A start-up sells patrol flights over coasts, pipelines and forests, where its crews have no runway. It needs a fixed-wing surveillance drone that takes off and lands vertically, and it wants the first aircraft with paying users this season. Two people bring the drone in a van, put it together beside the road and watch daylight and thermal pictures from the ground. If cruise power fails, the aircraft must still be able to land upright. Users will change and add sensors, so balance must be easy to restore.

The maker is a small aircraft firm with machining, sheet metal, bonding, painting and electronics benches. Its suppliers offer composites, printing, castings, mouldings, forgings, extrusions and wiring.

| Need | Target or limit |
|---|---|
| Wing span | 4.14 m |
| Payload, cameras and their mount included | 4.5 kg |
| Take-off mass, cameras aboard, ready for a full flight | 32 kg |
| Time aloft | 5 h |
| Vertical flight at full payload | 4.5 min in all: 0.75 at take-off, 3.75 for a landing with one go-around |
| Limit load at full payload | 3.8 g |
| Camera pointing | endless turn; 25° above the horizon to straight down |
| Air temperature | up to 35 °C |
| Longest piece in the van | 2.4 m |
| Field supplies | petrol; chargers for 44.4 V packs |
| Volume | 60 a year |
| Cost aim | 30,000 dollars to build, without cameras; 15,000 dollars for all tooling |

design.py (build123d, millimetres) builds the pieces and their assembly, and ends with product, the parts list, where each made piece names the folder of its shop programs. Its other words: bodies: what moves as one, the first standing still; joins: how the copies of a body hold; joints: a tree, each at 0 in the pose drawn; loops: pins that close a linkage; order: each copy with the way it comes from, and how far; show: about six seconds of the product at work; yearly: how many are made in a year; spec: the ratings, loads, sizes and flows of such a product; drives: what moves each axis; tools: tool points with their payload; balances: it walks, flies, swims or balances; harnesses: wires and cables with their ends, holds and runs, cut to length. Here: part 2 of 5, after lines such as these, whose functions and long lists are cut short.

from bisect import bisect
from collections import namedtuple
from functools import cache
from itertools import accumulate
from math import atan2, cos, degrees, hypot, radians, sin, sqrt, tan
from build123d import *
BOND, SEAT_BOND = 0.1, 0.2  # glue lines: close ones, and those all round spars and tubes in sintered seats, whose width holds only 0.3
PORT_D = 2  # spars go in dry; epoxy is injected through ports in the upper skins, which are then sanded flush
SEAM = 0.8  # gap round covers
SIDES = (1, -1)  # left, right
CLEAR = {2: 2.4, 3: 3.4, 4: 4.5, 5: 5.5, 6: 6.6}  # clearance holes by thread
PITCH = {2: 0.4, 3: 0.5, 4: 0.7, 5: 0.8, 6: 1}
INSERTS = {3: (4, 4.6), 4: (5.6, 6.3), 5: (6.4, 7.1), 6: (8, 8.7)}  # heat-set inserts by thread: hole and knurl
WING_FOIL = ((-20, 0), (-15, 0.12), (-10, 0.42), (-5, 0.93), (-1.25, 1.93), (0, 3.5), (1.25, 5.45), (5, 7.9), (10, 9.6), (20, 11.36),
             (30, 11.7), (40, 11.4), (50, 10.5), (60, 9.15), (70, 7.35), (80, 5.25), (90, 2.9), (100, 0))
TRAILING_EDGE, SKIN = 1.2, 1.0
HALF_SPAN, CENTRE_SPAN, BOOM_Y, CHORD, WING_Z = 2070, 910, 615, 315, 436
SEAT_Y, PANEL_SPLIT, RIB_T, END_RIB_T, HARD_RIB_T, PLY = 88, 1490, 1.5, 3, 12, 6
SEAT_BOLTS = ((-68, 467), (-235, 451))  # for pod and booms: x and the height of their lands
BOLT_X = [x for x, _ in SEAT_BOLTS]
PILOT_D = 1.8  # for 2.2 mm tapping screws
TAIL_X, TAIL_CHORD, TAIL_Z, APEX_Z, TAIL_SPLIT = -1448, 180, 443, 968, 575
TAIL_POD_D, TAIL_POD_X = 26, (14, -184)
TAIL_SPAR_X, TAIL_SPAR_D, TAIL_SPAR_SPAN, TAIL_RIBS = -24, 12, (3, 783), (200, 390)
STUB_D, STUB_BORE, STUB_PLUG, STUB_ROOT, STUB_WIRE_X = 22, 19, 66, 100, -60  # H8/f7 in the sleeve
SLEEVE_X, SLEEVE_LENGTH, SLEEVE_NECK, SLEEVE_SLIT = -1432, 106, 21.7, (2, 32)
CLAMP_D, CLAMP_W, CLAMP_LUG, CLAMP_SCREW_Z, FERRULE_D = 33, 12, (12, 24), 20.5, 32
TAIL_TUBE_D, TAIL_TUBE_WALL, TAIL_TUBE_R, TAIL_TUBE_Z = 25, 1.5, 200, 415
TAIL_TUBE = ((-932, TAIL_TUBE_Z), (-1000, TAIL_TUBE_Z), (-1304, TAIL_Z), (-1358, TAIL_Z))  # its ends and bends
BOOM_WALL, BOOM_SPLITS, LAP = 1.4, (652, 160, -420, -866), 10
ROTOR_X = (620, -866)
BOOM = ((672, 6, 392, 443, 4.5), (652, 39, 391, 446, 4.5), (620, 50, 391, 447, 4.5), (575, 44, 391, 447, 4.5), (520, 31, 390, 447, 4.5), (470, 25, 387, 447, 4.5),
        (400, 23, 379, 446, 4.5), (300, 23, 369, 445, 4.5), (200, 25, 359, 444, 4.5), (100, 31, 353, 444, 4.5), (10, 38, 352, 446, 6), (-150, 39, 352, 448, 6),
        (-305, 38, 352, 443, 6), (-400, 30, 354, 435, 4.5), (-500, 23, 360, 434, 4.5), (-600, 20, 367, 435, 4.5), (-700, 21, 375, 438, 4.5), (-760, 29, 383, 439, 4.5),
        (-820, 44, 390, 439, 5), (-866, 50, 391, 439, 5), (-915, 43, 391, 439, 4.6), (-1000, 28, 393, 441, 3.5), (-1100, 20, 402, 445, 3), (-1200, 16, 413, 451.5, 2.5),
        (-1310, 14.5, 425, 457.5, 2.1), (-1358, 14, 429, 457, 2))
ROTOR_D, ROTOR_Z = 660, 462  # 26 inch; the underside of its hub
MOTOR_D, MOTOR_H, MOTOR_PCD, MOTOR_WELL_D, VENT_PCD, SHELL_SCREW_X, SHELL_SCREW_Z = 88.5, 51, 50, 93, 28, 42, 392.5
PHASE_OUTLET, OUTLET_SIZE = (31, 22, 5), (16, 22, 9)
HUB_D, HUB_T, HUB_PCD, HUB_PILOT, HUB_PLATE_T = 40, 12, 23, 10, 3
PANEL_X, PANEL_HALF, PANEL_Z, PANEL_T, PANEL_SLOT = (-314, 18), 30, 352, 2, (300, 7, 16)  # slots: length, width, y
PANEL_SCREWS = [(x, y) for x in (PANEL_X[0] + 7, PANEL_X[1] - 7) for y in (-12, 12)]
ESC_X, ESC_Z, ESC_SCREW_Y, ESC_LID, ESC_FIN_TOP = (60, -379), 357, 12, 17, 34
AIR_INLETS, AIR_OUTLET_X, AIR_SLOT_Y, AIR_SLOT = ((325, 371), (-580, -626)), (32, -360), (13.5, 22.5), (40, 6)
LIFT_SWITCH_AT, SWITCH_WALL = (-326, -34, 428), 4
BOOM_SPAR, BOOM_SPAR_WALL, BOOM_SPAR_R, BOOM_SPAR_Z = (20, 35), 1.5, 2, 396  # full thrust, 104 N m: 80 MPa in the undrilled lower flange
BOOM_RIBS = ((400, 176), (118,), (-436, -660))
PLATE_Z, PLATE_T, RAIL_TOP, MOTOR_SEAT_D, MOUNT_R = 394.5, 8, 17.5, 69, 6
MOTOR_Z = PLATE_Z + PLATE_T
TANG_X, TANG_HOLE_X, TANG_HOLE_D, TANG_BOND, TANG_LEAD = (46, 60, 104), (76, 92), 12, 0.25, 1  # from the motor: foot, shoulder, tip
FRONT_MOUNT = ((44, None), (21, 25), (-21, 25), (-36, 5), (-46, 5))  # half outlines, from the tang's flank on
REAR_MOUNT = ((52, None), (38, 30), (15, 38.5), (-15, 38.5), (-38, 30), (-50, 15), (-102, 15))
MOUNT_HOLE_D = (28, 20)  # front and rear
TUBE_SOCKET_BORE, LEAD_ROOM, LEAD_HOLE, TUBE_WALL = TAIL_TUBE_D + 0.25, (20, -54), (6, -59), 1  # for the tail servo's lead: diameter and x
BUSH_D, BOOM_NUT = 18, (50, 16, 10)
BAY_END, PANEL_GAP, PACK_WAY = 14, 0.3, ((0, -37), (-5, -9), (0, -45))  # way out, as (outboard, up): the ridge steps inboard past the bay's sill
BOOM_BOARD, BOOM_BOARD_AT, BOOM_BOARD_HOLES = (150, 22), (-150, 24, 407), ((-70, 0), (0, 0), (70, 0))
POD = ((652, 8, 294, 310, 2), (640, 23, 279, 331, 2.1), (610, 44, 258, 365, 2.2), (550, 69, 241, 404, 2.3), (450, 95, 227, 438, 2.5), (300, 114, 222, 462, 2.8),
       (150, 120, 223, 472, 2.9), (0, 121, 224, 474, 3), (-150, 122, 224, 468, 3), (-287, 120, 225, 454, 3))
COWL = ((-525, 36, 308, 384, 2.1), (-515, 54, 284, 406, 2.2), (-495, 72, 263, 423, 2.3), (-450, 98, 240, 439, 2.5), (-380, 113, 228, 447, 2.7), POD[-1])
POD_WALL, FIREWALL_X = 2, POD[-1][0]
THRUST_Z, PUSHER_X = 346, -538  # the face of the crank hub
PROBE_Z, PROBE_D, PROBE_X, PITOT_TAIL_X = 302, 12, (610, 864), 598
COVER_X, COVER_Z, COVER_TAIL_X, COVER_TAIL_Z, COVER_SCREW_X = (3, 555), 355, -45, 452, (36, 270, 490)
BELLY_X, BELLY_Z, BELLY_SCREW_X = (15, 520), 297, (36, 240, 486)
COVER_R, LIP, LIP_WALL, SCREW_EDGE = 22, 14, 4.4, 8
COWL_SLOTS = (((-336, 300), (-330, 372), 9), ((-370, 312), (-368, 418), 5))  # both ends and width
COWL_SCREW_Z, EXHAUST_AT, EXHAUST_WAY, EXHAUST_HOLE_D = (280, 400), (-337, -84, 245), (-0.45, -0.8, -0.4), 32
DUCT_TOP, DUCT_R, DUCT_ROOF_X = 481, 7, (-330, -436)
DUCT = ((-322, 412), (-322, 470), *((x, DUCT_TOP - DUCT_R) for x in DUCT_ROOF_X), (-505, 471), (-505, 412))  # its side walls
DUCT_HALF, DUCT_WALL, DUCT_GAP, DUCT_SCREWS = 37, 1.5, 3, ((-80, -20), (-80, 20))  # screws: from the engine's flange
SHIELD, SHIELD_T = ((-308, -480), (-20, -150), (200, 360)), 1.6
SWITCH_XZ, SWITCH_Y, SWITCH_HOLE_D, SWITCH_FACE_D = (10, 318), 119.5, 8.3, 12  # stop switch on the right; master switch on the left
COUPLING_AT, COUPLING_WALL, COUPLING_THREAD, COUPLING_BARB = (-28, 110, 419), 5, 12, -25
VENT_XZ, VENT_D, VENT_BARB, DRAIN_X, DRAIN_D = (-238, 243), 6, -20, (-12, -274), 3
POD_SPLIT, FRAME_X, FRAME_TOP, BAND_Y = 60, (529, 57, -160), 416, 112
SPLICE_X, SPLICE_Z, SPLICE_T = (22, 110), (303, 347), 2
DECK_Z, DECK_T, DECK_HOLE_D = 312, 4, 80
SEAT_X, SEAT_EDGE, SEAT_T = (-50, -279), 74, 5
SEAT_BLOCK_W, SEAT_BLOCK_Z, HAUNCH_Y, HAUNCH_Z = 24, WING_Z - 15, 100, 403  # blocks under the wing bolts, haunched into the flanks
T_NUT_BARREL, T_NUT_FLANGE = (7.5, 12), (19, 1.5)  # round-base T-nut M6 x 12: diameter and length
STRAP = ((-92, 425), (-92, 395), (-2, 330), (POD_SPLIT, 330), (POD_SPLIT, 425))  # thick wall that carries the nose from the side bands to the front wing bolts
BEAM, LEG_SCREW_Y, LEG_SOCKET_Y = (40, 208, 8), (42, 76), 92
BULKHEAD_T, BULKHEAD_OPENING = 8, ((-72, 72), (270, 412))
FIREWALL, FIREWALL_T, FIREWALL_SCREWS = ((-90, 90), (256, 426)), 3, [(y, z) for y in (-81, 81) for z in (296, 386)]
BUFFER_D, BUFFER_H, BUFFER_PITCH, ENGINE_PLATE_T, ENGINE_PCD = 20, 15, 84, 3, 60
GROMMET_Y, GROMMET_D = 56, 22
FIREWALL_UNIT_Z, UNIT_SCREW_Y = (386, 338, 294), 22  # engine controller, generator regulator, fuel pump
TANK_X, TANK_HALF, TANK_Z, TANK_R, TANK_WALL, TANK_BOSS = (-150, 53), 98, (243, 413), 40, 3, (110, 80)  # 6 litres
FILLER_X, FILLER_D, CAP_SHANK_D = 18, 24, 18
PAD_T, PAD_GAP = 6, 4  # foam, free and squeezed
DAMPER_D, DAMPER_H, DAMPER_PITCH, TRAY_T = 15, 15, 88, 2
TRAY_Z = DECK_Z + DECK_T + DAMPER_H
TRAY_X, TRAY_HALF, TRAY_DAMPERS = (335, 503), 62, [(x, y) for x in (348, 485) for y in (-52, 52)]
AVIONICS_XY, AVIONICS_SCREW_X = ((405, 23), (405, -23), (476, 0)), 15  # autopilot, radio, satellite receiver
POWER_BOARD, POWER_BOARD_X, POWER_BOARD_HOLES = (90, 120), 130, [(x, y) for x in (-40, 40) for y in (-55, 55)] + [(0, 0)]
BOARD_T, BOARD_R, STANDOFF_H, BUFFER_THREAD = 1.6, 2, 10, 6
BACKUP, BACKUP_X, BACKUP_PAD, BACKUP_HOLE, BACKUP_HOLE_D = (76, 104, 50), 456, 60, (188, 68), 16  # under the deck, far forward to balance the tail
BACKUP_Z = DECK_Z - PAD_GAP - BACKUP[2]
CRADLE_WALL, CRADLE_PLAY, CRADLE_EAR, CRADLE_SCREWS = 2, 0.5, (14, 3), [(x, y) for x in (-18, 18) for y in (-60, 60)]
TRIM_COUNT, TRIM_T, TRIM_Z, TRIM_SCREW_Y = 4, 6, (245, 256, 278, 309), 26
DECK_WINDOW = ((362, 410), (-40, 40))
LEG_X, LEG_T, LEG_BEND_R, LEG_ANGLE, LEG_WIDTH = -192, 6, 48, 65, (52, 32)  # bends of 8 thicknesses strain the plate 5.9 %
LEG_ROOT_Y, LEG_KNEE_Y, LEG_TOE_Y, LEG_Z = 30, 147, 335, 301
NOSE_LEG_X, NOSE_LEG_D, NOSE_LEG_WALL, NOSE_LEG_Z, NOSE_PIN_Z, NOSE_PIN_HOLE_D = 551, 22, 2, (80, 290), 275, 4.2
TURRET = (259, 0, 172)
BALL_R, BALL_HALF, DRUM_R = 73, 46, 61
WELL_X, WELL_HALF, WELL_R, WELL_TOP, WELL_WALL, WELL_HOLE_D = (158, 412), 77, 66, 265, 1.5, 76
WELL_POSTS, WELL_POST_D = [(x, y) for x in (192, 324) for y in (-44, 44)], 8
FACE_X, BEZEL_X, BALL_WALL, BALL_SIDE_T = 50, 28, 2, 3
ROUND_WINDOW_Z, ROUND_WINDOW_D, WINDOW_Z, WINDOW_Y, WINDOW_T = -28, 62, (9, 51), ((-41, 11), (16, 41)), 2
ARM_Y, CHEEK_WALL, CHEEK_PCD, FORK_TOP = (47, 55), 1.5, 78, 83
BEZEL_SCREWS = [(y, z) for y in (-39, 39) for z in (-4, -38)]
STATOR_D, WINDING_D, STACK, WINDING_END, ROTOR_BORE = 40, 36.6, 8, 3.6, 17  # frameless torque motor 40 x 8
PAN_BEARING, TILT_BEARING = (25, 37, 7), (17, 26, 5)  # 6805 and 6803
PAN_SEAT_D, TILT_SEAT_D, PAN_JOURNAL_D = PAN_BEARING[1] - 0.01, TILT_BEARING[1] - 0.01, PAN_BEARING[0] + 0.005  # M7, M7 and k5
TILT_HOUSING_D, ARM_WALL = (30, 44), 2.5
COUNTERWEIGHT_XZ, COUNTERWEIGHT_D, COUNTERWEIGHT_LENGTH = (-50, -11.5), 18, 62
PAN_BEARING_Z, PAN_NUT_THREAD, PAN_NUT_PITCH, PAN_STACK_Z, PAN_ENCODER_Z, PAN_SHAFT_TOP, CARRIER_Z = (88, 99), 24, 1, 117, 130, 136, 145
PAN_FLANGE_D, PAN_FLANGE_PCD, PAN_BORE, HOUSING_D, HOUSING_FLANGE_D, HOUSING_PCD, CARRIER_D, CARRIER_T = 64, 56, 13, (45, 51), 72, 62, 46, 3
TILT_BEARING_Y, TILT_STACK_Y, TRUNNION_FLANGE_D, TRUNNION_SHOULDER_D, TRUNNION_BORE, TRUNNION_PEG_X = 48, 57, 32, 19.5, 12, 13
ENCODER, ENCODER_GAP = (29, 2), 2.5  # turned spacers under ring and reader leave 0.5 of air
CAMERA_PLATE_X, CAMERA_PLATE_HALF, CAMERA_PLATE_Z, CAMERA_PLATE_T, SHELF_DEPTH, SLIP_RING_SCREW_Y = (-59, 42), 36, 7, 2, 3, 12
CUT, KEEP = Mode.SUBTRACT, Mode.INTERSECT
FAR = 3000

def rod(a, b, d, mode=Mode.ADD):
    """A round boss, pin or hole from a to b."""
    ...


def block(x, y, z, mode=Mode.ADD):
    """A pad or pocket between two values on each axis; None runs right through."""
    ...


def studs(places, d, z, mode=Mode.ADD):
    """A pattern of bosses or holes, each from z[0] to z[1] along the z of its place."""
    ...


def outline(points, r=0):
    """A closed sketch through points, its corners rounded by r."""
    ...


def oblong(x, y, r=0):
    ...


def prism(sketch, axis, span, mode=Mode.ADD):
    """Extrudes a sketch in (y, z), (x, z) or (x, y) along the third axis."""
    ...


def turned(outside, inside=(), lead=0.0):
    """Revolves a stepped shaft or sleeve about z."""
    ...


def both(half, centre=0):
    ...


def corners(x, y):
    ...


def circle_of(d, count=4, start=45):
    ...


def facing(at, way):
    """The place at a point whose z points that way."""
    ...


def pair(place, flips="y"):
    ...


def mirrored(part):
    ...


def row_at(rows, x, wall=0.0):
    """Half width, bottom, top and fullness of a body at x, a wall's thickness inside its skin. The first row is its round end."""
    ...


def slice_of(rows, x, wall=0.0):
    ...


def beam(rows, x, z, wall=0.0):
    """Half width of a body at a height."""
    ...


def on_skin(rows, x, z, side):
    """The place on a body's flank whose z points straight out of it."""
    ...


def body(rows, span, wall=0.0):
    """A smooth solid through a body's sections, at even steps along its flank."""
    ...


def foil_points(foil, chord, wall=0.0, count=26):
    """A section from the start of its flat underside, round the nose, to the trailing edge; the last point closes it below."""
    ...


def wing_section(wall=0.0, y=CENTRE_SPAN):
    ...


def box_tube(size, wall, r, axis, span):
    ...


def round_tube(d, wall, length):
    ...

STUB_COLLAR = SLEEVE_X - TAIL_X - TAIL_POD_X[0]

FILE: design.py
TAIL_STUB = ([(STUB_D, -STUB_ROOT, 0), (TAIL_POD_D, 0, STUB_COLLAR), (STUB_D - 0.04, STUB_COLLAR, STUB_COLLAR + STUB_PLUG)], [(STUB_BORE, -STUB_ROOT, STUB_COLLAR + STUB_PLUG)], 0.4)
STUB_HOLES = ((TAIL_SPAR_X - TAIL_POD_X[0], TAIL_SPAR_D + BOND), (STUB_WIRE_X - TAIL_POD_X[0], 10))
SLEEVE_SHOULDER = BOOM[-1][0] - SLEEVE_X
TAIL_SLEEVE = ([(TAIL_POD_D, 0, SLEEVE_SHOULDER), (SLEEVE_NECK, SLEEVE_SHOULDER, SLEEVE_LENGTH)], [(STUB_D, 0, STUB_PLUG + 2), (STUB_BORE, STUB_PLUG + 2, SLEEVE_LENGTH)], 0.4)
FERRULE = ([(FERRULE_D, 0, CLAMP_W)], [(TAIL_POD_D + BOND, 0, CLAMP_W)], 0.8)


def make_tail_stub():
    with BuildPart() as stub:
        turned(*TAIL_STUB)
        for z, d in STUB_HOLES:
            rod((0, 0, z), (0, STUB_D, z), d, CUT)
    return stub.part


def make_tail_sleeve():
    with BuildPart() as sleeve:
        turned(*TAIL_SLEEVE)
        width, length = SLEEVE_SLIT
        block(both(width / 2), (0, TAIL_POD_D), (0, length), CUT)
        rod((0, 0, length), (0, TAIL_POD_D, length), width, CUT)
    return sleeve.part


def make_ferrule():
    with BuildPart() as ring:
        turned(*FERRULE)
    return ring.part


def clamp_blank():
    half, top = CLAMP_LUG[0] / 2, CLAMP_LUG[1]
    with BuildPart() as blank:
        with BuildSketch() as shape:
            Circle(CLAMP_D / 2)
            add(oblong(both(half), (0, top), 1.5))
            fillet([v for v in shape.vertices() if abs(abs(v.X) - half) < 0.01 and v.Y < CLAMP_D / 2], 3.5)
            Circle((TAIL_POD_D + 0.04) / 2, mode=CUT)
        extrude(amount=CLAMP_W)
    return blank.part


def make_tail_clamp():
    half, top = CLAMP_LUG[0] / 2, CLAMP_LUG[1]
    with BuildPart() as clamp:
        add(clamp_blank())
        block(both(SLEEVE_SLIT[0] / 2), (0, top), None, CUT)
        rod((0, CLAMP_SCREW_Z, CLAMP_W / 2), (half, CLAMP_SCREW_Z, CLAMP_W / 2), CLEAR[3], CUT)
        rod((0, CLAMP_SCREW_Z, CLAMP_W / 2), (-half, CLAMP_SCREW_Z, CLAMP_W / 2), 3, CUT)
    return clamp.part


# ---------------------------------------------------------------- booms: y from the boom's own centre plane

BOOM_SPAR_TOP = BOOM_SPAR_Z + BOOM_SPAR[1]


def boom_shell(span, spigots=(), ribs=(), fittings=None):
    """A length of boom. A spigot (x, way) reaches into its neighbour; ribs straddle the spar and leave the floor free for cables and air."""
    ends = [x - 3 * dict(spigots).get(x, 0) for x in span]
    with BuildPart() as room:
        add(body(BOOM, tuple(ends), BOOM_WALL))
        for x in ribs:
            block(both(END_RIB_T / 2, x), None, (BOOM_SPAR_Z + 3, FAR), CUT)
        if fittings:
            add(fittings, mode=CUT)
    add(body(BOOM, span))
    add(room.part, mode=CUT)
    for x, way in spigots:
        narrow = min(x, x + way * LAP, key=lambda v: row_at(BOOM, v)[0])
        prism(slice_of(BOOM, narrow, BOOM_WALL + 2 * BOND), "x", (x, x + way * LAP))
        prism(slice_of(BOOM, narrow, 2 * BOOM_WALL), "x", (x - 4 * way, x + way * (LAP + 1)), CUT)
    for x in ribs:
        prism(oblong(both(BOOM_SPAR[0] / 2 + SEAT_BOND), (BOOM_SPAR_Z, BOOM_SPAR_TOP + SEAT_BOND), 1), "x", both(END_RIB_T, x), CUT)
        studs([(x, 0)], PORT_D, (BOOM_SPAR_TOP, ROTOR_Z), CUT)


def air_slots(xs, ys):
    length, width = AIR_SLOT
    for x, y in corners(xs, [side * y for y in ys for side in SIDES]):
        prism(oblong(both(length / 2, x), both(width / 2, y), 2.5), "z", (BOOM_SPAR_TOP - 8, ROTOR_Z), CUT)


def motor_pads(x):
    with BuildPart() as pads:
        studs([(v, 0) for v in both(SHELL_SCREW_X, x)], 10, (PLATE_Z - 10, PLATE_Z))
    return pads.part


def motor_well(x):
    """The well on top; below it, ways to the motor's screws, drains, and the holes of the shell's own screws."""
    floor = (PLATE_Z - 10, PLATE_Z + 1)
    with BuildPart() as holes:
        studs([(0, 0)], MOTOR_WELL_D, (MOTOR_Z + 20, ROTOR_Z))
        studs(circle_of(MOTOR_PCD), 8.2, floor)
        studs(circle_of(VENT_PCD), 5, floor)
        studs([(v, 0) for v in both(SHELL_SCREW_X)], CLEAR[3], floor)
        studs([(v, 0) for v in both(SHELL_SCREW_X)], 6.4, (floor[0], SHELL_SCREW_Z))
    add(Pos(x, 0, 0) * holes.part, mode=CUT)


def make_boom_cap():
    pads = motor_pads(ROTOR_X[0])
    with BuildPart() as cap:
        add(body(BOOM, (BOOM[0][0], BOOM_SPLITS[0])))
        with BuildPart(mode=CUT):
            add(body(BOOM, (BOOM[0][0] - 2, BOOM_SPLITS[0]), BOOM_WALL))
            add(pads, mode=CUT)
        motor_well(ROTOR_X[0])
    return cap.part


def make_front_boom():
    with BuildPart() as shell:
        boom_shell(BOOM_SPLITS[:2], [(BOOM_SPLITS[1], -1)], BOOM_RIBS[0], motor_pads(ROTOR_X[0]))
        air_slots(AIR_INLETS[0], AIR_SLOT_Y[:1])
        motor_well(ROTOR_X[0])
    return shell.part


@cache
def make_middle_boom():
    """The left battery bay: open to the wing above and closed by the battery panel below."""
    bay = (PANEL_X[0] + BAY_END, PANEL_X[1] - BAY_END)
    board_x, board_y, board_z = BOOM_BOARD_AT
    posts = [(board_x + x, -board_y) for x, _ in BOOM_BOARD_HOLES]
    switch = [facing(LIFT_SWITCH_AT, (0, -1, 0))]
    with BuildPart() as fittings:
        block((PANEL_X[0] - 2, PANEL_X[1] + 2), None, (PANEL_Z - 5, ESC_Z))
        studs(PANEL_SCREWS, 9, (ESC_Z, ESC_Z + 2))
        for x in ESC_X:
            block(both(8, x), None, (PANEL_Z - 5, ESC_Z))
        for x, y in posts:
            block(both(5, x), (y * 0.8, y * 2), (board_z - 8, board_z - 4))
        studs(switch, 16, (-SWITCH_WALL, 8))
    with BuildPart() as shell:
        boom_shell(BOOM_SPLITS[1:3], ribs=BOOM_RIBS[1], fittings=fittings.part)
        air_slots(AIR_OUTLET_X, AIR_SLOT_Y)
        studs(posts, 6, (board_z - 5, board_z))
        with BuildPart(mode=CUT):
            prism(wing_room(SEAM), "y", both(60))
            prism(oblong((PANEL_X[0] - PANEL_GAP, PANEL_X[1] + PANEL_GAP), both(PANEL_HALF + PANEL_GAP), 4), "z", (PANEL_Z - 5, PANEL_Z + PANEL_T))
            prism(oblong(bay, both(PANEL_HALF + PANEL_GAP), 2), "z", (PANEL_Z, ESC_Z + 1))
            studs(PANEL_SCREWS, 4, (PANEL_Z, ESC_Z + 3))
            studs(corners(ESC_X, both(ESC_SCREW_Y)), CLEAR[3], (PANEL_Z - 5, ESC_Z + 1))
            studs(corners(ESC_X, both(ESC_SCREW_Y)), 6.5, (PANEL_Z - 5, PANEL_Z + PANEL_T))
            studs(posts, PILOT_D, (board_z - 10, board_z + 1))
            studs(switch, SWITCH_HOLE_D, (-SWITCH_WALL - 1, 0))
            studs(switch, SWITCH_FACE_D, (0, 8))
    return shell.part


def make_mirrored_middle_boom():
    return mirrored(make_middle_boom())


def make_rear_boom():
    with BuildPart() as shell:
        boom_shell(BOOM_SPLITS[2:], [(BOOM_SPLITS[2], 1), (BOOM_SPLITS[3], -1)], BOOM_RIBS[2], motor_pads(ROTOR_X[1]))
        half = REAR_MOUNT[2][1] + SEAT_BOND
        block(both(LAP + 1, ROTOR_X[1]), both(half), (PLATE_Z - 2 * BOND, PLATE_Z + RAIL_TOP), CUT)  # the motor plate passes the spigot
        for side in SIDES:
            block((ROTOR_X[1] - LAP, ROTOR_X[1]), (side * 26, side * (half + 4)), (PLATE_Z - 5, MOTOR_Z), CUT)
        air_slots(AIR_INLETS[1], AIR_SLOT_Y[:1])
        motor_well(ROTOR_X[1])
    return shell.part


def make_boom_cone():
    (bend, _), (end, _) = TAIL_TUBE[2:]
    pads = motor_pads(ROTOR_X[1])
    with BuildPart() as shell:
        boom_shell((BOOM_SPLITS[3], end), fittings=pads)
        rod((end - 1, 0, TAIL_Z), (bend, 0, TAIL_Z), TAIL_TUBE_D + 2 * SEAT_BOND, CUT)
        motor_well(ROTOR_X[1])
    return shell.part


BOOM_SPAR_X = (ROTOR_X[1] + TANG_X[1], ROTOR_X[0] - TANG_X[1])
TANG_HALF = BOOM_SPAR[0] / 2 - BOOM_SPAR_WALL - TANG_BOND
TANG_Z = (BOOM_SPAR_Z + BOOM_SPAR_WALL + TANG_BOND - PLATE_Z, BOOM_SPAR_TOP - BOOM_SPAR_WALL - TANG_BOND - PLATE_Z)
BUSH_LENGTH = WING_Z + SKIN + BOND - BOOM_SPAR_TOP  # through the skin, onto the rib
BOOM_BUSH = ([(BUSH_D, 0, BUSH_LENGTH)], [(CLEAR[6], 0, BUSH_LENGTH)], 0.3)
MOTOR_TOP = MOTOR_Z + MOTOR_H
ROTOR_SPACER = ([(HUB_D - 2, 0, ROTOR_Z - MOTOR_TOP)], [(HUB_PILOT, 0, ROTOR_Z - MOTOR_TOP)], 0.4)
HUB_PLATE = ([(HUB_D - 6, 0, HUB_PLATE_T)], [(HUB_PILOT, 0, HUB_PLATE_T)], 0.4)
TUBE_SOCKET = facing((REAR_MOUNT[-1][0], 0, TAIL_TUBE_Z - PLATE_Z), (1, 0, 0))
TUBE_SOCKET_STEPS = [(d, x - REAR_MOUNT[-1][0]) for d, x in ((TUBE_SOCKET_BORE, TAIL_TUBE[0][0] - ROTOR_X[1]), LEAD_ROOM)]  # diameter and depth


def make_boom_spar():
    """Only its upper flange, which the rotors' lift compresses, is drilled."""
    with BuildPart() as spar:
        box_tube(BOOM_SPAR, BOOM_SPAR_WALL, BOOM_SPAR_R, "x", BOOM_SPAR_X)
        studs([(x, 0) for x in BOLT_X], CLEAR[6], (0, BOOM_SPAR[1]), CUT)
    return spar.part


def make_boom_bush():
    with BuildPart() as bush:
        turned(*BOOM_BUSH)
    return bush.part


def make_boom_nut():
    """Bonded under the spar's upper flange, which it doubles round the hole."""
    with BuildPart() as nut:
        Box(*BOOM_NUT)
        Hole(6 / 2)
    return nut.part


def mount_outline(half):
    tip = TANG_X[2]
    edge = [(tip, TANG_HALF - TANG_LEAD), (tip - TANG_LEAD, TANG_HALF), *((x, y or TANG_HALF) for x, y in half)]
    face = outline(edge + [(x, -y) for x, y in edge[::-1]])
    return face.fillet_2d(MOUNT_R, [v for v in face.vertices() if half[-1][0] < v.X < TANG_X[1]])


def outlet_notch():
    """The way of the motor's leads through the rear plate's rail."""
    return oblong((PHASE_OUTLET[0] - OUTLET_SIZE[0] - 3, TANG_X[1] + 6), (TANG_HALF + 1.25, 50), MOUNT_R)


def motor_plate(half, floor, hole_d):
    """Milled in one piece with the tang that is bonded into the spar; x runs from the motor toward the spar."""
    foot, shoulder, tip = TANG_X
    prism(mount_outline(half), "z", (0, TANG_Z[1]))
    block(both(foot), None, (floor, FAR), CUT)
    block((shoulder, tip), None, (0, TANG_Z[0]), CUT)
    studs([(x, 0) for x in TANG_HOLE_X], TANG_HOLE_D, (0, TANG_Z[1]), CUT)
    studs([(0, 0)], hole_d, (0, floor), CUT)
    studs(circle_of(MOTOR_PCD), CLEAR[4], (0, floor), CUT)
    studs([(x, 0) for x in both(SHELL_SCREW_X)], 3, (0, PLATE_T), CUT)
    studs([(x, 0) for x in both(SHELL_SCREW_X)], 3 - PITCH[3], (0, floor), CUT)


def make_front_motor_plate():
    with BuildPart() as plate:
        motor_plate(FRONT_MOUNT, PLATE_T, MOUNT_HOLE_D[0])
    return plate.part


def make_rear_motor_plate():
    """A channel that carries the tail's moment under the motor, from the tail tube's socket to the spar."""
    lead_d, lead_x = LEAD_HOLE
    with BuildPart() as plate:
        motor_plate(REAR_MOUNT, RAIL_TOP, MOUNT_HOLE_D[1])
        studs([(0, 0)], MOTOR_SEAT_D, (PLATE_T, RAIL_TOP), CUT)
        prism(outlet_notch(), "z", (PLATE_T, FAR), CUT)
        for d, depth in TUBE_SOCKET_STEPS:
            studs([TUBE_SOCKET], d, (0, depth), CUT)
            add(TUBE_SOCKET * Pos(0, 0, depth) * Solid.make_cone(d / 2, 0, 0.3 * d), mode=CUT)
        rod(*((lead_x, y, TAIL_TUBE_Z - PLATE_Z) for y in (0, -20)), lead_d, CUT)
    return plate.part


def make_tail_tube():
    with BuildPart() as tube:
        with BuildLine() as path:
            FilletPolyline(*((x, 0, z) for x, z in TAIL_TUBE), radius=TAIL_TUBE_R)
        with BuildSketch(Plane(path.line @ 0, z_dir=path.line % 0)):
            Circle(TAIL_TUBE_D / 2)
            Circle(TAIL_TUBE_D / 2 - TAIL_TUBE_WALL, mode=CUT)
        sweep()
    return tube.part


def make_rotor_spacer():
    with BuildPart() as spacer:
        turned(*ROTOR_SPACER)
        studs(circle_of(HUB_PCD), CLEAR[4], (0, 20), CUT)
    return spacer.part


def make_hub_plate():
    with BuildPart() as plate:
        turned(*HUB_PLATE)
        studs(circle_of(HUB_PCD), CLEAR[4], (0, HUB_PLATE_T), CUT)
    return plate.part


def make_battery_panel():
    length, width, y = PANEL_SLOT
    with BuildPart() as panel:
        with BuildSketch():
            add(oblong(PANEL_X, both(PANEL_HALF), 4))
            with Locations(*((sum(PANEL_X) / 2, v) for v in both(y))):
                SlotOverall(length, width, mode=CUT)
        extrude(amount=PANEL_T)
        studs(PANEL_SCREWS, CLEAR[3], (0, PANEL_T), CUT)
    return panel.part


# ---------------------------------------------------------------- pod

COVER_SCREWS = [on_skin(POD, x, COVER_Z + SCREW_EDGE, side) for x in COVER_SCREW_X for side in SIDES]
BELLY_SCREWS = [on_skin(POD, x, BELLY_Z - SCREW_EDGE, side) for x in BELLY_SCREW_X for side in SIDES]
COWL_SCREWS = [on_skin(COWL, FIREWALL_X - SCREW_EDGE, z, side) for z in COWL_SCREW_Z for side in SIDES]
SPOT_FACE, INSERT_DEPTH = 0.5, 3  # below the skin
LIP_X = (COVER_X[1] + 6, COVER_X[0] - 9)  # the wall is thicker along the openings
TANK_MID = sum(TANK_Z) / 2
TURRET_DAMPERS = corners(both(DAMPER_PITCH / 2, TURRET[0]), both(DAMPER_PITCH / 2))
BUFFERS = corners(both(BUFFER_PITCH / 2), both(BUFFER_PITCH / 2, THRUST_Z))
TRIM_SCREWS = [(y, NOSE_PIN_Z) for y in both(TRIM_SCREW_Y)]
ENGINE_X = FIREWALL_X - FIREWALL_T - BUFFER_H - ENGINE_PLATE_T
EXHAUST = facing(EXHAUST_AT, EXHAUST_WAY)
COUPLING, VENT = facing(COUPLING_AT, (0, 1, 0)), on_skin(POD, *VENT_XZ, 1)

SWITCHES = pair(Pos(SWITCH_XZ[0], -SWITCH_Y, SWITCH_XZ[1]) * Plane.XZ.location)  # stop, master


def wing_room(gap):
    """The side view of all that lies above the wing's underside."""
    nose = [(x + SEAM, WING_Z + z - gap - 0.3) for x, z in foil_points(WING_FOIL, CHORD)[1:9]]
    return outline([(-CHORD - SEAM, WING_Z - gap), (WING_FOIL[0][0] * CHORD / 100 + 4, WING_Z - gap), *nose, (SEAM, WING_Z + 80), (-CHORD - SEAM, WING_Z + 80)])


def cover_outline(inset):
    return oblong((COVER_X[0] + inset, COVER_X[1] - inset), (COVER_Z + inset, 560), COVER_R - inset)


def belly_outline(inset):
    return oblong((BELLY_X[0] + inset, BELLY_X[1] - inset), (150, BELLY_Z - inset), COVER_R - inset)


def cover_holes(places):
    with BuildPart() as holes:
        studs(places, CLEAR[3], (-4, 0))
        studs(places, 6.4, (-SPOT_FACE, 2))
    add(holes.part, mode=CUT)


def insert_bosses(places):
    studs(places, 9, (-INSERT_DEPTH, -INSERT_DEPTH - 5))
    studs(places, 4, (0, -INSERT_DEPTH - 6), CUT)


def side_bands():
    """Flats inside the narrow flanks between cover and hatch."""
    for side in SIDES:
        block((-2, TURRET[0]), (side * BAND_Y, side * 150), (BELLY_Z + 3, COVER_Z - 3))


def pod_openings(ahead):
    """The openings of top cover and payload hatch, each with a sunken lip."""
    with BuildPart() as lip:
        add(body(POD, LIP_X, POD_WALL + 0.3))
        prism(cover_outline(LIP), "y", both(200), CUT)
        prism(belly_outline(LIP), "y", both(200), CUT)
    with BuildPart() as openings:
        prism(cover_outline(0), "y", both(150))
        prism(belly_outline(0), "y", both(150))
        block((COVER_TAIL_X, COVER_R), both(150), (COVER_TAIL_Z - SEAM, 500))
        add(lip.part, mode=CUT)
    add(openings.part, mode=CUT)
    insert_bosses([p for p in COVER_SCREWS + BELLY_SCREWS if (p.position.X > POD_SPLIT) == ahead])


def make_pod_nose():
    nose = POD[0][0]
    with BuildPart() as fittings:
        side_bands()
        block((FRAME_X[0] + PLY, NOSE_LEG_X + 16), both(16), (200, NOSE_LEG_Z[1] + 3))
        block((FRAME_X[0] + PLY, NOSE_LEG_X - 3), both(TRIM_SCREW_Y + 8), both(9, NOSE_PIN_Z))
        rod((PROBE_X[0] - 3, 0, PROBE_Z), (nose, 0, PROBE_Z), PROBE_D + 6)
    with BuildPart() as room:
        add([body(POD, (nose - 10, LIP_X[0]), POD_WALL), body(POD, LIP_X, LIP_WALL)])
        add(fittings.part, mode=CUT)
    with BuildPart() as pod:
        add(body(POD, (nose, POD_SPLIT)))
        add(room.part, mode=CUT)
        pod_openings(True)
        rod((PROBE_X[0], 0, PROBE_Z), (nose + 1, 0, PROBE_Z), PROBE_D + 2 * SEAT_BOND, CUT)
        rod((PROBE_X[0] - 5, 0, PROBE_Z), (nose, 0, PROBE_Z), PROBE_D - 2, CUT)
        studs([(NOSE_LEG_X, 0)], NOSE_LEG_D + 2 * SEAT_BOND, NOSE_LEG_Z, CUT)
        rod((FRAME_X[0], 0, NOSE_PIN_Z), (NOSE_LEG_X, 0, NOSE_PIN_Z), INSERTS[4][0], CUT)
        studs(across(TRIM_SCREWS), INSERTS[5][0], (FRAME_X[0], NOSE_LEG_X), CUT)
    return pod.part


def make_pod_rear():
    """With the wing seat, the straps, the leg sockets and the bulkhead for the firewall."""
    bulkhead = FIREWALL_X + BULKHEAD_T
    bolts = [(x, side * SEAT_Y) for x, _ in SEAT_BOLTS for side in SIDES]
    seat_block = [(SEAT_EDGE, WING_Z), (SEAT_EDGE, SEAT_BLOCK_Z), (HAUNCH_Y, SEAT_BLOCK_Z), (BAND_Y, HAUNCH_Z), (150, HAUNCH_Z), (150, WING_Z)]
    with BuildPart() as fittings:
        side_bands()
        for side in SIDES:
            block((SEAT_X[0], FIREWALL_X), (side * SEAT_EDGE, side * 150), (WING_Z - SEAT_T, WING_Z + 60))
            block((FRAME_X[2], LEG_X - 33), (side * LEG_SOCKET_Y, side * 150), (LEG_Z - BEAM[2] - 5, LEG_Z + LEG_T + 8))
            prism(outline(STRAP), "y", (side * BAND_Y, side * 150))
            for x, _ in SEAT_BOLTS:
                prism(outline([(side * y, z) for y, z in seat_block]), "x", both(SEAT_BLOCK_W / 2, x))
        studs([COUPLING], 24, (-COUPLING_WALL, 12))
        studs([VENT], VENT_D + 7, (-10, 0))
    with BuildPart() as room:
        add([body(POD, LIP_X, LIP_WALL), body(POD, (LIP_X[1], bulkhead), POD_WALL)])
        add(fittings.part, mode=CUT)
    with BuildPart() as spigot:
        add(body(COWL, (FIREWALL_X - LIP, FIREWALL_X), POD_WALL + 0.3))
        add(body(COWL, (FIREWALL_X - LIP, FIREWALL_X), LIP_WALL), mode=CUT)
        insert_bosses(COWL_SCREWS)
    with BuildPart() as openings:
        prism(wing_room(0), "y", both(150))
        prism(oblong(*BULKHEAD_OPENING, 20), "x", (FIREWALL_X - 1, bulkhead + 1))
        block((LEG_X - BEAM[0] / 2, FRAME_X[2] + 1), both(BEAM[1] / 2 + 0.3), (LEG_Z - BEAM[2] - BOND, LEG_Z + BOND))
        block(both(LEG_WIDTH[0] / 2 + 0.3, LEG_X), both(150), (LEG_Z - 0.3, LEG_Z + LEG_T + 0.3))
        studs(bolts, T_NUT_BARREL[0] + 2 * SEAT_BOND, (SEAT_BLOCK_Z - 1, WING_Z + 1))
        for y, z in FIREWALL_SCREWS:
            rod((FIREWALL_X - 1, y, z), (bulkhead + 1, y, z), INSERTS[5][0])
        studs(SWITCHES, SWITCH_HOLE_D, (-20, 0))
        studs(SWITCHES, SWITCH_FACE_D, (0, 10))
        studs([COUPLING], COUPLING_THREAD + 2 * SEAT_BOND, (-COUPLING_WALL - 1, 0))
        studs([COUPLING], 19, (0, 12))
        studs([VENT], VENT_D + 2 * SEAT_BOND, (-11, 1))
        studs([(x, 0) for x in DRAIN_X], DRAIN_D, (200, TANK_Z[0]))
    with BuildPart() as pod:
        add(body(POD, (POD_SPLIT, FIREWALL_X)))
        add(room.part, mode=CUT)
        pod_openings(False)
        add(spigot.part)
        add(openings.part, mode=CUT)
    return pod.part


def pod_skin(span, shape):
    """The piece of the pod's wall that lies within a side view."""
    with BuildPart() as inside:
        add(body(POD, span, POD_WALL))
    add(body(POD, span))
    prism(shape, "y", both(150), KEEP)
    add(inside.part, mode=CUT)


def make_top_cover():
    """Its tail fairs over the wing's nose."""
    with BuildSketch() as shape:
        add(cover_outline(SEAM))
        add(oblong((COVER_TAIL_X, COVER_R), (COVER_TAIL_Z, 500)))
        add(wing_section(-SEAM), mode=CUT)
    with BuildPart() as cover:
        pod_skin((COVER_X[1] + 5, COVER_TAIL_X - 5), shape.sketch.faces().sort_by(SortBy.AREA)[-1])
        cover_holes(COVER_SCREWS)
    return cover.part


def well_outline(grow):
    return oblong((WELL_X[0] - grow, WELL_X[1] + grow), both(WELL_HALF + grow), WELL_R + grow)


def make_payload_hatch():
    with BuildPart() as hatch:
        pod_skin((BELLY_X[1] + 5, BELLY_X[0] - 5), belly_outline(SEAM))
        prism(well_outline(SEAM), "z", (TURRET[2], WELL_TOP), CUT)
        cover_holes(BELLY_SCREWS)
    return hatch.part


def make_turret_well():
    """A dark liner that keeps the wind out of the pod. It hangs from the deck, so that the hatch comes off over it and the turret."""
    with BuildPart() as well:
        prism(well_outline(0), "z", (TURRET[2], WELL_TOP))
        prism(well_outline(-WELL_WALL), "z", (TURRET[2], WELL_TOP - WELL_WALL), CUT)
        studs([TURRET[:2]], WELL_HOLE_D, (TURRET[2], WELL_TOP), CUT)
        add(body(POD, LIP_X), mode=KEEP)
        studs(WELL_POSTS, WELL_POST_D, (WELL_TOP, DECK_Z))
        studs(WELL_POSTS, PILOT_D, (DECK_Z - 8, DECK_Z), CUT)
    return well.part


def cowl_layer(outer, inner):
    """What lies between two depths under the cowl's skin, less its openings."""
    span = (COWL[0][0], FIREWALL_X - SEAM)
    with BuildPart() as openings:
        block((FIREWALL_X, -CHORD - 2), both(150), (WING_Z - SEAM, 500))
        block((FIREWALL_X, DUCT[-1][0] - DUCT_GAP), both(DUCT_HALF + DUCT_GAP), (DUCT[-1][1] - DUCT_GAP, 500))
        for a, b, width in COWL_SLOTS:
            with BuildSketch(Plane.XZ):
                SlotCenterPoint(((a[0] + b[0]) / 2, (a[1] + b[1]) / 2), b, width)
            extrude(amount=150, both=True)
        studs([EXHAUST], EXHAUST_HOLE_D, both(25))
        prism(slice_of(COWL, span[0], 0.1), "x", both(8, span[0]))  # a blunt rim round the crank
    add(body(COWL, span, outer))
    add(body(COWL, span, inner), mode=CUT)
    add(openings.part, mode=CUT)


def make_cowl():
    with BuildPart() as cowl:
        cowl_layer(0, POD_WALL)
        cover_holes(COWL_SCREWS)
    return cowl.part


def make_heat_shield():
    """Lines the cowl beside and below the silencer."""
    with BuildPart() as mat:
        cowl_layer(POD_WALL + BOND, POD_WALL + BOND + SHIELD_T)
        block(*SHIELD, KEEP)
    return mat.part


def make_cooling_duct():
    """A hood on the cylinder head: air enters behind the wing and leaves toward the propeller."""
    with BuildPart() as duct:
        prism(outline([*DUCT[:3], *((x, DUCT_TOP) for x in DUCT_ROOF_X), *DUCT[3:]]), "y", both(DUCT_HALF))
        prism(oblong(both(DUCT_HALF), (THRUST_Z, DUCT_TOP), DUCT_R), "x", None, KEEP)
        prism(oblong(both(DUCT_HALF - DUCT_WALL), (THRUST_Z, DUCT_TOP - DUCT_WALL), DUCT_R - DUCT_WALL), "x", None, CUT)
        studs([(ENGINE_X + x, y) for x, y in DUCT_SCREWS], CLEAR[3], both(5, DUCT_TOP), CUT)
    return duct.part


def frame_blank(x):
    """A frame that fits inside the pod's lips; it lies from x = 0 forward."""
    prism(slice_of(POD, x + PLY, LIP_WALL + 2 * BOND), "x", (0, PLY))


def make_nose_frame():
    with BuildPart() as frame:
        frame_blank(FRAME_X[0])
        prism(oblong(both(38), (DECK_Z + 10, DECK_Z + 66), 14), "x", None, CUT)
        rod((0, 0, NOSE_PIN_Z), (PLY, 0, NOSE_PIN_Z), CLEAR[4], CUT)
        studs(across(TRIM_SCREWS), CLEAR[5], (0, PLY), CUT)
    return frame.part


def make_trim_weight():
    """Stacked on the nose frame, within reach of the payload hatch; a key passes through it to the nose leg's screw."""
    edge = [(int(beam(POD, FRAME_X[0], z, LIP_WALL + 1)), z) for z in TRIM_Z]
    with BuildPart() as weight:
        prism(outline([(-y, z) for y, z in edge[::-1]] + edge, 5), "x", (0, TRIM_T))
        studs(across(TRIM_SCREWS), CLEAR[5], (0, TRIM_T), CUT)
        studs(across([(0, NOSE_PIN_Z)]), 9, (0, TRIM_T), CUT)
    return weight.part


def make_battery_cradle():
    """Hangs under the deck and presses the backup battery into its pad."""
    top, (ear_d, ear_t) = DECK_Z - STANDOFF_H, CRADLE_EAR
    plan = lambda grow, r: oblong(both(BACKUP[0] / 2 + grow), both(BACKUP[1] / 2 + grow), r)
    with BuildPart() as cradle:
        prism(plan(CRADLE_PLAY + CRADLE_WALL, 3), "z", (BACKUP_Z - CRADLE_WALL, top))
        for x, y in CRADLE_SCREWS[1::2]:
            prism(oblong(both(ear_d / 2, x), both(y + 5), 4), "z", (top - ear_t, top))
        prism(plan(CRADLE_PLAY, 1), "z", (BACKUP_Z, top), CUT)
        prism(plan(-14, 8), "z", None, CUT)
        block((-BACKUP[0], 0), both(12), (top - 18, top), CUT)  # for the plug
        studs(CRADLE_SCREWS, CLEAR[3], (top - ear_t, top), CUT)
    return cradle.part


def make_battery_pad():
    with BuildPart() as pad:
        prism(oblong(both(BACKUP_PAD / 2), both(BACKUP_PAD / 2), 6), "z", (0, PAD_T))
    return pad.part


def tank_boss(grow):
    return oblong(both(TANK_BOSS[0] / 2 + grow), both(TANK_BOSS[1] / 2 + grow, TANK_MID), 20 + grow)


def make_tank_frame():
    """One at each end of the tank, whose bosses rest in their windows."""
    with BuildPart() as frame:
        frame_blank(FRAME_X[1])
        block(None, both(BAND_Y - SPLICE_T - BOND), (TANK_Z[0] - 12, FRAME_TOP), KEEP)
        prism(tank_boss(0.5), "x", None, CUT)
        studs(across(corners(both(BAND_Y), (BELLY_Z - SCREW_EDGE, FRAME_TOP - 2))), 22, (0, PLY), CUT)  # they pass the pod's bosses
    return frame.part


def make_tank_pad():
    with BuildPart() as pad:
        prism(tank_boss(22), "x", (0, PAD_T))
        prism(tank_boss(0), "x", None, CUT)
    return pad.part


def tank_form(wall):
    with BuildPart() as boss:
        prism(tank_boss(-wall), "x", (FRAME_X[2] - 4 + wall, FRAME_X[1] + PLY + 4 - wall))
        fillet(boss.edges().filter_by(Axis.X, reverse=True), 7 - wall)
    with BuildPart() as form:
        prism(oblong(both(TANK_HALF - wall), (TANK_Z[0] + wall, TANK_Z[1] - wall), TANK_R - wall), "x", (TANK_X[0] + wall, TANK_X[1] - wall))
        fillet(form.edges().filter_by(Axis.X, reverse=True), 12 - wall)
        add(boss.part)
        if wall:
            fillet([e for face in form.faces().filter_by(Plane.YZ) for wire in face.inner_wires() for e in wire.edges()], wall)
    return form.part


def make_fuel_tank():
    with BuildPart() as tank:
        add(tank_form(0))
        add(tank_form(TANK_WALL), mode=CUT)
        studs([(FILLER_X, 0)], FILLER_D, both(10, TANK_Z[1]), CUT)
    return tank.part


def make_splice_plate():
    with BuildPart() as plate:
        prism(oblong(SPLICE_X, SPLICE_Z, 4), "y", both(SPLICE_T / 2))
    return plate.part


def make_deck():
    rear, front, narrow = FRAME_X[1] + PLY, FRAME_X[0], BAND_Y - SPLICE_T - BOND
    xs = [SPLICE_X[1] + 1 + (front - SPLICE_X[1] - 1) * k / 14 for k in range(15)]
    edge = [(rear + 6, TANK_BOSS[0] / 2 + 2), (rear, TANK_BOSS[0] / 2 + 8), (rear, narrow), (xs[0], narrow), *((x, min(beam(POD, x, DECK_Z, LIP_WALL), BAND_Y) - 2 * BOND) for x in xs)]
    with BuildPart() as deck:
        prism(outline([(x, -y) for x, y in edge] + edge[::-1]), "z", (0, DECK_T))
        studs([TURRET[:2]], DECK_HOLE_D, (0, DECK_T), CUT)
        prism(oblong(*DECK_WINDOW, 12), "z", None, CUT)
        studs([BACKUP_HOLE], BACKUP_HOLE_D, (0, DECK_T), CUT)
        studs(WELL_POSTS, CLEAR[2], (0, DECK_T), CUT)
        studs(TURRET_DAMPERS + TRAY_DAMPERS, CLEAR[4], (0, DECK_T), CUT)
        studs([(POWER_BOARD_X + x, y) for x, y in POWER_BOARD_HOLES], CLEAR[3], (0, DECK_T), CUT)
        studs([(BACKUP_X + x, y) for x, y in CRADLE_SCREWS], CLEAR[3], (0, DECK_T), CUT)
    return deck.part


def make_avionics_tray():
    with BuildPart() as tray:
        prism(oblong(TRAY_X, both(TRAY_HALF), 10), "z", (0, TRAY_T))
        studs(TRAY_DAMPERS, CLEAR[4], (0, TRAY_T), CUT)
        studs([(v, y) for x, y in AVIONICS_XY for v in both(AVIONICS_SCREW_X, x)], CLEAR[3], (0, TRAY_T), CUT)
    return tray.part


def make_turret_plate():
    with BuildPart() as plate:
        prism(oblong(both(DAMPER_PITCH / 2 + 10), both(DAMPER_PITCH / 2 + 10), 10), "z", (0, TRAY_T))
        studs(corners(both(DAMPER_PITCH / 2), both(DAMPER_PITCH / 2)) + circle_of(HOUSING_PCD), CLEAR[4], (0, TRAY_T), CUT)
        studs([(0, 0)], CARRIER_D, (0, TRAY_T), CUT)
    return plate.part


def across(places):
    """(y, z) places of holes that run along x."""
    return [facing((0, y, z), (1, 0, 0)) for y, z in places]


def make_firewall():
    with BuildPart() as wall:
        prism(oblong(*FIREWALL, 30), "x", (0, FIREWALL_T))
        studs(across(FIREWALL_SCREWS + BUFFERS), CLEAR[5], (0, FIREWALL_T), CUT)
        studs(across(corners(both(UNIT_SCREW_Y), FIREWALL_UNIT_Z)), CLEAR[3], (0, FIREWALL_T), CUT)
        studs(across(corners(both(GROMMET_Y), [THRUST_Z])), GROMMET_D, (0, FIREWALL_T), CUT)
    return wall.part


def make_engine_plate():
    with BuildPart() as plate:
        with BuildSketch(Plane.YZ):
            Circle(ENGINE_PCD / 2 + 9)
            for angle in both(45):
                SlotCenterToCenter(BUFFER_PITCH * sqrt(2), BUFFER_D, rotation=angle)
            Circle(ENGINE_PCD / 2 - 10, mode=CUT)
        extrude(amount=ENGINE_PLATE_T)
        studs(across(circle_of(BUFFER_PITCH * sqrt(2)) + circle_of(ENGINE_PCD, start=0)), CLEAR[5], (0, ENGINE_PLATE_T), CUT)
    return plate.part


def make_gear_beam():
    with BuildPart() as bar:
        Box(*BEAM)
        studs([(0, side * y) for y in LEG_SCREW_Y for side in SIDES], 5, both(BEAM[2]), CUT)
    return bar.part


def leg_line():
    """The corners of the leg's middle line, and how far each bend reaches from its corner."""
    top, drop = LEG_Z + LEG_T / 2, LEG_Z / tan(radians(LEG_ANGLE))
    return [(LEG_ROOT_Y, top), (LEG_KNEE_Y, top), (LEG_KNEE_Y + drop, LEG_T / 2), (LEG_TOE_Y, LEG_T / 2)], (LEG_BEND_R + LEG_T / 2) * tan(radians(LEG_ANGLE / 2))


def make_main_leg():
    line, reach = leg_line()
    slant, (wide, narrow) = LEG_Z / sin(radians(LEG_ANGLE)), LEG_WIDTH
    blade_plane = Pos(0, *line[1]) * Rot(-LEG_ANGLE, 0, 0)
    with BuildPart() as leg:
        with BuildLine(Plane.YZ):
            FilletPolyline(*line, radius=LEG_BEND_R + LEG_T / 2)
        with BuildSketch(Plane((0, *line[0]), (1, 0, 0), (0, 1, 0))):
            Rectangle(wide, LEG_T)
        sweep()
        for side in SIDES:
            taper = [(wide / 2, reach), (narrow / 2, slant - reach), (narrow / 2, 2 * slant), (wide, 2 * slant), (wide, reach)]
            extrude(blade_plane * outline([(side * x, s) for x, s in taper]), 80, both=True, mode=CUT)
        studs([(0, y) for y in LEG_SCREW_Y], CLEAR[5], both(10, LEG_Z), CUT)
    return leg.part


def make_nose_leg():
    with BuildPart() as leg:
        turned([(NOSE_LEG_D, *NOSE_LEG_Z)], [(NOSE_LEG_D - 2 * NOSE_LEG_WALL, *NOSE_LEG_Z)])
        rod((0, 0, NOSE_PIN_Z), (-NOSE_LEG_D, 0, NOSE_PIN_Z), NOSE_PIN_HOLE_D, CUT)  # for the tip of its screw
    return leg.part


def make_probe_tube():
    return round_tube(PROBE_D, TUBE_WALL, PROBE_X[1] - PROBE_X[0])


# ---------------------------------------------------------------- turret: about the ball's centre

HOUSING_TOP = TRAY_Z - TURRET[2]
PAN_NUT_Z = PAN_BEARING_Z[1] + PAN_BEARING[2]
PAN_SHAFT = ([(PAN_FLANGE_D, FORK_TOP, FORK_TOP + 3), (PAN_BEARING[0] + 3, FORK_TOP + 3, PAN_BEARING_Z[0]), (PAN_JOURNAL_D, PAN_BEARING_Z[0], PAN_NUT_Z - 2),
              (PAN_NUT_THREAD - 1.6, PAN_NUT_Z - 2, PAN_NUT_Z), (PAN_NUT_THREAD, PAN_NUT_Z, PAN_NUT_Z + 6), (ROTOR_BORE + 4, PAN_NUT_Z + 6, PAN_STACK_Z),
              (ROTOR_BORE - 0.03, PAN_STACK_Z, PAN_SHAFT_TOP)], [(PAN_BORE, FORK_TOP, PAN_SHAFT_TOP)], 0.3)
PAN_HOUSING = ([(HOUSING_D[0], PAN_BEARING_Z[0], CARRIER_Z - 4), (HOUSING_D[1], CARRIER_Z - 4, HOUSING_TOP - 7), (HOUSING_FLANGE_D, HOUSING_TOP - 7, HOUSING_TOP)],
               [(PAN_SEAT_D, PAN_BEARING_Z[0], PAN_BEARING_Z[0] + PAN_BEARING[2]), (PAN_BEARING[1] - 3, PAN_BEARING_Z[0] + PAN_BEARING[2], PAN_BEARING_Z[1]),
                (PAN_SEAT_D, PAN_BEARING_Z[1], PAN_NUT_Z), (STATOR_D - 2, PAN_NUT_Z, PAN_STACK_Z), (STATOR_D + 0.05, PAN_STACK_Z, CARRIER_Z), (CARRIER_D, CARRIER_Z, HOUSING_TOP)], 0.3)
BALL_INSIDE = BALL_HALF - BALL_SIDE_T
TRUNNION = ([(TRUNNION_FLANGE_D, BALL_INSIDE - 2.5, BALL_INSIDE), (TRUNNION_SHOULDER_D, BALL_INSIDE, TILT_BEARING_Y), (ROTOR_BORE - 0.03, TILT_BEARING_Y, TILT_STACK_Y + STACK - 2)],
            [(TRUNNION_BORE, BALL_INSIDE - 2.5, TILT_STACK_Y + STACK - 2)], 0.3)
TILT_SPACER = ([(TRUNNION_SHOULDER_D, TILT_BEARING_Y + TILT_BEARING[2], TILT_STACK_Y)], [(ROTOR_BORE + BOND, TILT_BEARING_Y + TILT_BEARING[2], TILT_STACK_Y)], 0.2)
PAN_SPACER = ([(ROTOR_BORE + 4, PAN_STACK_Z + STACK, PAN_ENCODER_Z)], [(ROTOR_BORE + BOND, PAN_STACK_Z + STACK, PAN_ENCODER_Z)], 0.2)
PAN_READER_SPACER, TILT_READER_SPACER = (([(STATOR_D, *span)], [(STATOR_D - 2, *span)], 0.2)
                                         for span in ((PAN_STACK_Z + STACK, PAN_ENCODER_Z + ENCODER_GAP), (TILT_STACK_Y, TILT_STACK_Y + ENCODER_GAP)))
TILT_HOUSING = ([(TILT_HOUSING_D[0], ARM_Y[0], ARM_Y[0] + ARM_WALL), (TILT_HOUSING_D[1], ARM_Y[0] + ARM_WALL, TILT_STACK_Y + 5)],
                [(TILT_BEARING[1] - 3, ARM_Y[0], TILT_BEARING_Y), (TILT_SEAT_D, TILT_BEARING_Y, TILT_STACK_Y - 4.5), (STATOR_D - 2, TILT_STACK_Y - 4.5, TILT_STACK_Y),
                 (STATOR_D + 0.05, TILT_STACK_Y, TILT_STACK_Y + 5)], 0.3)
ARMS = [Rot(-90 * side, 0, 0) * Rot(0, 0, 90 - 90 * side) for side in SIDES]  # z outward along the tilt axis, y down
CHEEK_SCREWS = circle_of(CHEEK_PCD, 3, 90)


def make_pan_shaft():
    with BuildPart() as shaft:
        turned(*PAN_SHAFT)
        studs(circle_of(PAN_FLANGE_PCD), CLEAR[3], both(5, FORK_TOP), CUT)
    return shaft.part


def make_pan_housing():
    with BuildPart() as housing:
        turned(*PAN_HOUSING)
        studs(circle_of(HOUSING_PCD), 4, both(8, HOUSING_TOP), CUT)
    return housing.part


def make_trunnion():
    with BuildPart() as trunnion:
        turned(*TRUNNION)
        studs([(x, 0) for x in both(TRUNNION_PEG_X)], 3, both(5, BALL_INSIDE), CUT)
    return trunnion.part


def make_tilt_housing():
    """Keeps bearing and stator or encoder concentric; the two are bonded into the fork on one mandrel."""
    with BuildPart() as housing:
        turned(*TILT_HOUSING)
    return housing.part


def make_counterweight():
    """Brings the ball's centre of gravity onto the tilt axis."""
    with BuildPart() as weight:
        Cylinder(COUNTERWEIGHT_D / 2, COUNTERWEIGHT_LENGTH)
    return weight.part


def spacer_ring(shape):
    with BuildPart() as spacer:
        turned(*shape)
    return spacer.part


def make_tilt_spacer():
    return spacer_ring(TILT_SPACER)


def make_pan_spacer():
    return spacer_ring(PAN_SPACER)


def make_pan_reader_spacer():
    return spacer_ring(PAN_READER_SPACER)


def make_tilt_reader_spacer():
    return spacer_ring(TILT_READER_SPACER)


def make_slip_ring_carrier():
    """A bridge across the housing; the pan drive's leads pass beside it."""
    with BuildPart() as carrier:
        studs([(0, 0)], CARRIER_D - 2 * BOND, (0, CARRIER_T))
        block(both(9.5), None, None, KEEP)
        studs([(0, 0)], PAN_BORE, (0, CARRIER_T), CUT)
        studs([(0, y) for y in both(SLIP_RING_SCREW_Y)], 3, (0, CARRIER_T), CUT)
    return carrier.part


def make_turret_fork():
    inner, outer = ARM_Y
    cheek_d = 2 * sqrt(BALL_R**2 - outer**2)
    with BuildPart() as recess:
        studs([(0, 0)], cheek_d + SEAM, (outer, BALL_R))
        studs([(0, 0)], cheek_d - 6, (inner + ARM_WALL, outer))
        studs(CHEEK_SCREWS, 7, (inner, outer), CUT)
    with BuildPart() as pockets:
        studs([(0, 0)], 2 * DRUM_R - 5, (0, FORK_TOP))
        block(both(PAN_FLANGE_D / 2 - 4), None, None, CUT)
        block(None, both(inner - 2), None, KEEP)
        rod((0, -inner, 0), (0, inner, 0), 2 * BALL_R + 11, CUT)
    with BuildPart() as fork:
        Sphere(BALL_R)
        block(None, both(outer), None, KEEP)
        studs([(0, 0)], 2 * DRUM_R, (20, FORK_TOP))
        rod((0, -inner, 0), (0, inner, 0), 2 * BALL_R + 6, CUT)
        add([arm * recess.part for arm in ARMS], mode=CUT)
        studs(ARMS, TILT_HOUSING_D[0] + 4 * BOND, (inner - 1, outer), CUT)
        add(pockets.part, mode=CUT)
        block(both(4), both(outer - 1.5), (FORK_TOP - 5.5, FORK_TOP), CUT)  # cable way, over the top and down both arms
        studs([(0, y) for y in both(outer - 1.5)], 9, (36, FORK_TOP), CUT)
        studs(circle_of(PAN_FLANGE_PCD), 4, (FORK_TOP - 6.5, FORK_TOP), CUT)
        studs([arm * Pos(*p) for arm in ARMS for p in CHEEK_SCREWS], PILOT_D, (inner + 1.5, outer), CUT)
    return fork.part


def make_turret_cheek():
    outer = ARM_Y[1]
    with BuildPart() as cheek:
        Sphere(BALL_R, rotation=(0, 90, 0))
        with BuildPart(mode=CUT):
            Sphere(BALL_R - CHEEK_WALL, rotation=(0, 90, 0))
            studs(CHEEK_SCREWS, 8, (0, BALL_R), CUT)
        block(None, None, (outer, FAR), KEEP)
        studs(CHEEK_SCREWS, CLEAR[2], (outer, BALL_R), CUT)
        studs(CHEEK_SCREWS, 5, (outer + 2, BALL_R), CUT)
    return cheek.part


def ball_form(wall, side_wall, span):
    with BuildPart() as form:
        Sphere(BALL_R - wall, rotation=(90, 0, 0 if span[0] < 0 else 180))
        block(span, both(BALL_HALF - side_wall), None, KEEP)
    return form.part


def plate_slot():
    block((CAMERA_PLATE_X[0] - 0.3, CAMERA_PLATE_X[1] + BOND), both(CAMERA_PLATE_HALF + 2 * BOND), (CAMERA_PLATE_Z - BOND, CAMERA_PLATE_Z + CAMERA_PLATE_T + BOND), CUT)


def make_ball_shell():
    (x, z), half = COUNTERWEIGHT_XZ, COUNTERWEIGHT_LENGTH / 2
    with BuildPart() as shell:
        add(ball_form(0, 0, (-FAR, BEZEL_X)))
        with BuildPart(mode=CUT):
            add(ball_form(BALL_WALL, BALL_SIDE_T, (-FAR, BEZEL_X)))
            studs(across(BEZEL_SCREWS), 9, (BEZEL_X - 9, BEZEL_X), CUT)
            block((-FAR, CAMERA_PLATE_X[0] + 10), None, (CAMERA_PLATE_Z - 3, CAMERA_PLATE_Z + CAMERA_PLATE_T + 3), CUT)
            for y in both(COUNTERWEIGHT_LENGTH / 3):
                block((-FAR, x), both(3, y), (z - 12, CAMERA_PLATE_Z), CUT)
        plate_slot()
        rod((x, -half, z), (x, half, z), COUNTERWEIGHT_D + 2 * BOND, CUT)
        studs(ARMS, TRUNNION_SHOULDER_D + BOND, (0, BALL_R), CUT)
        studs([arm * Pos(x, 0) for arm in ARMS for x in both(TRUNNION_PEG_X)], 2.8, (BALL_INSIDE - 2, BALL_INSIDE + 1))  # they key the trunnions
        studs(across(BEZEL_SCREWS), PILOT_D, (BEZEL_X - 9, BEZEL_X), CUT)
    return shell.part


def window_outline(k, grow):
    return oblong((WINDOW_Y[k][0] - grow, WINDOW_Y[k][1] + grow), (WINDOW_Z[0] - grow, WINDOW_Z[1] + grow), 8 + grow)
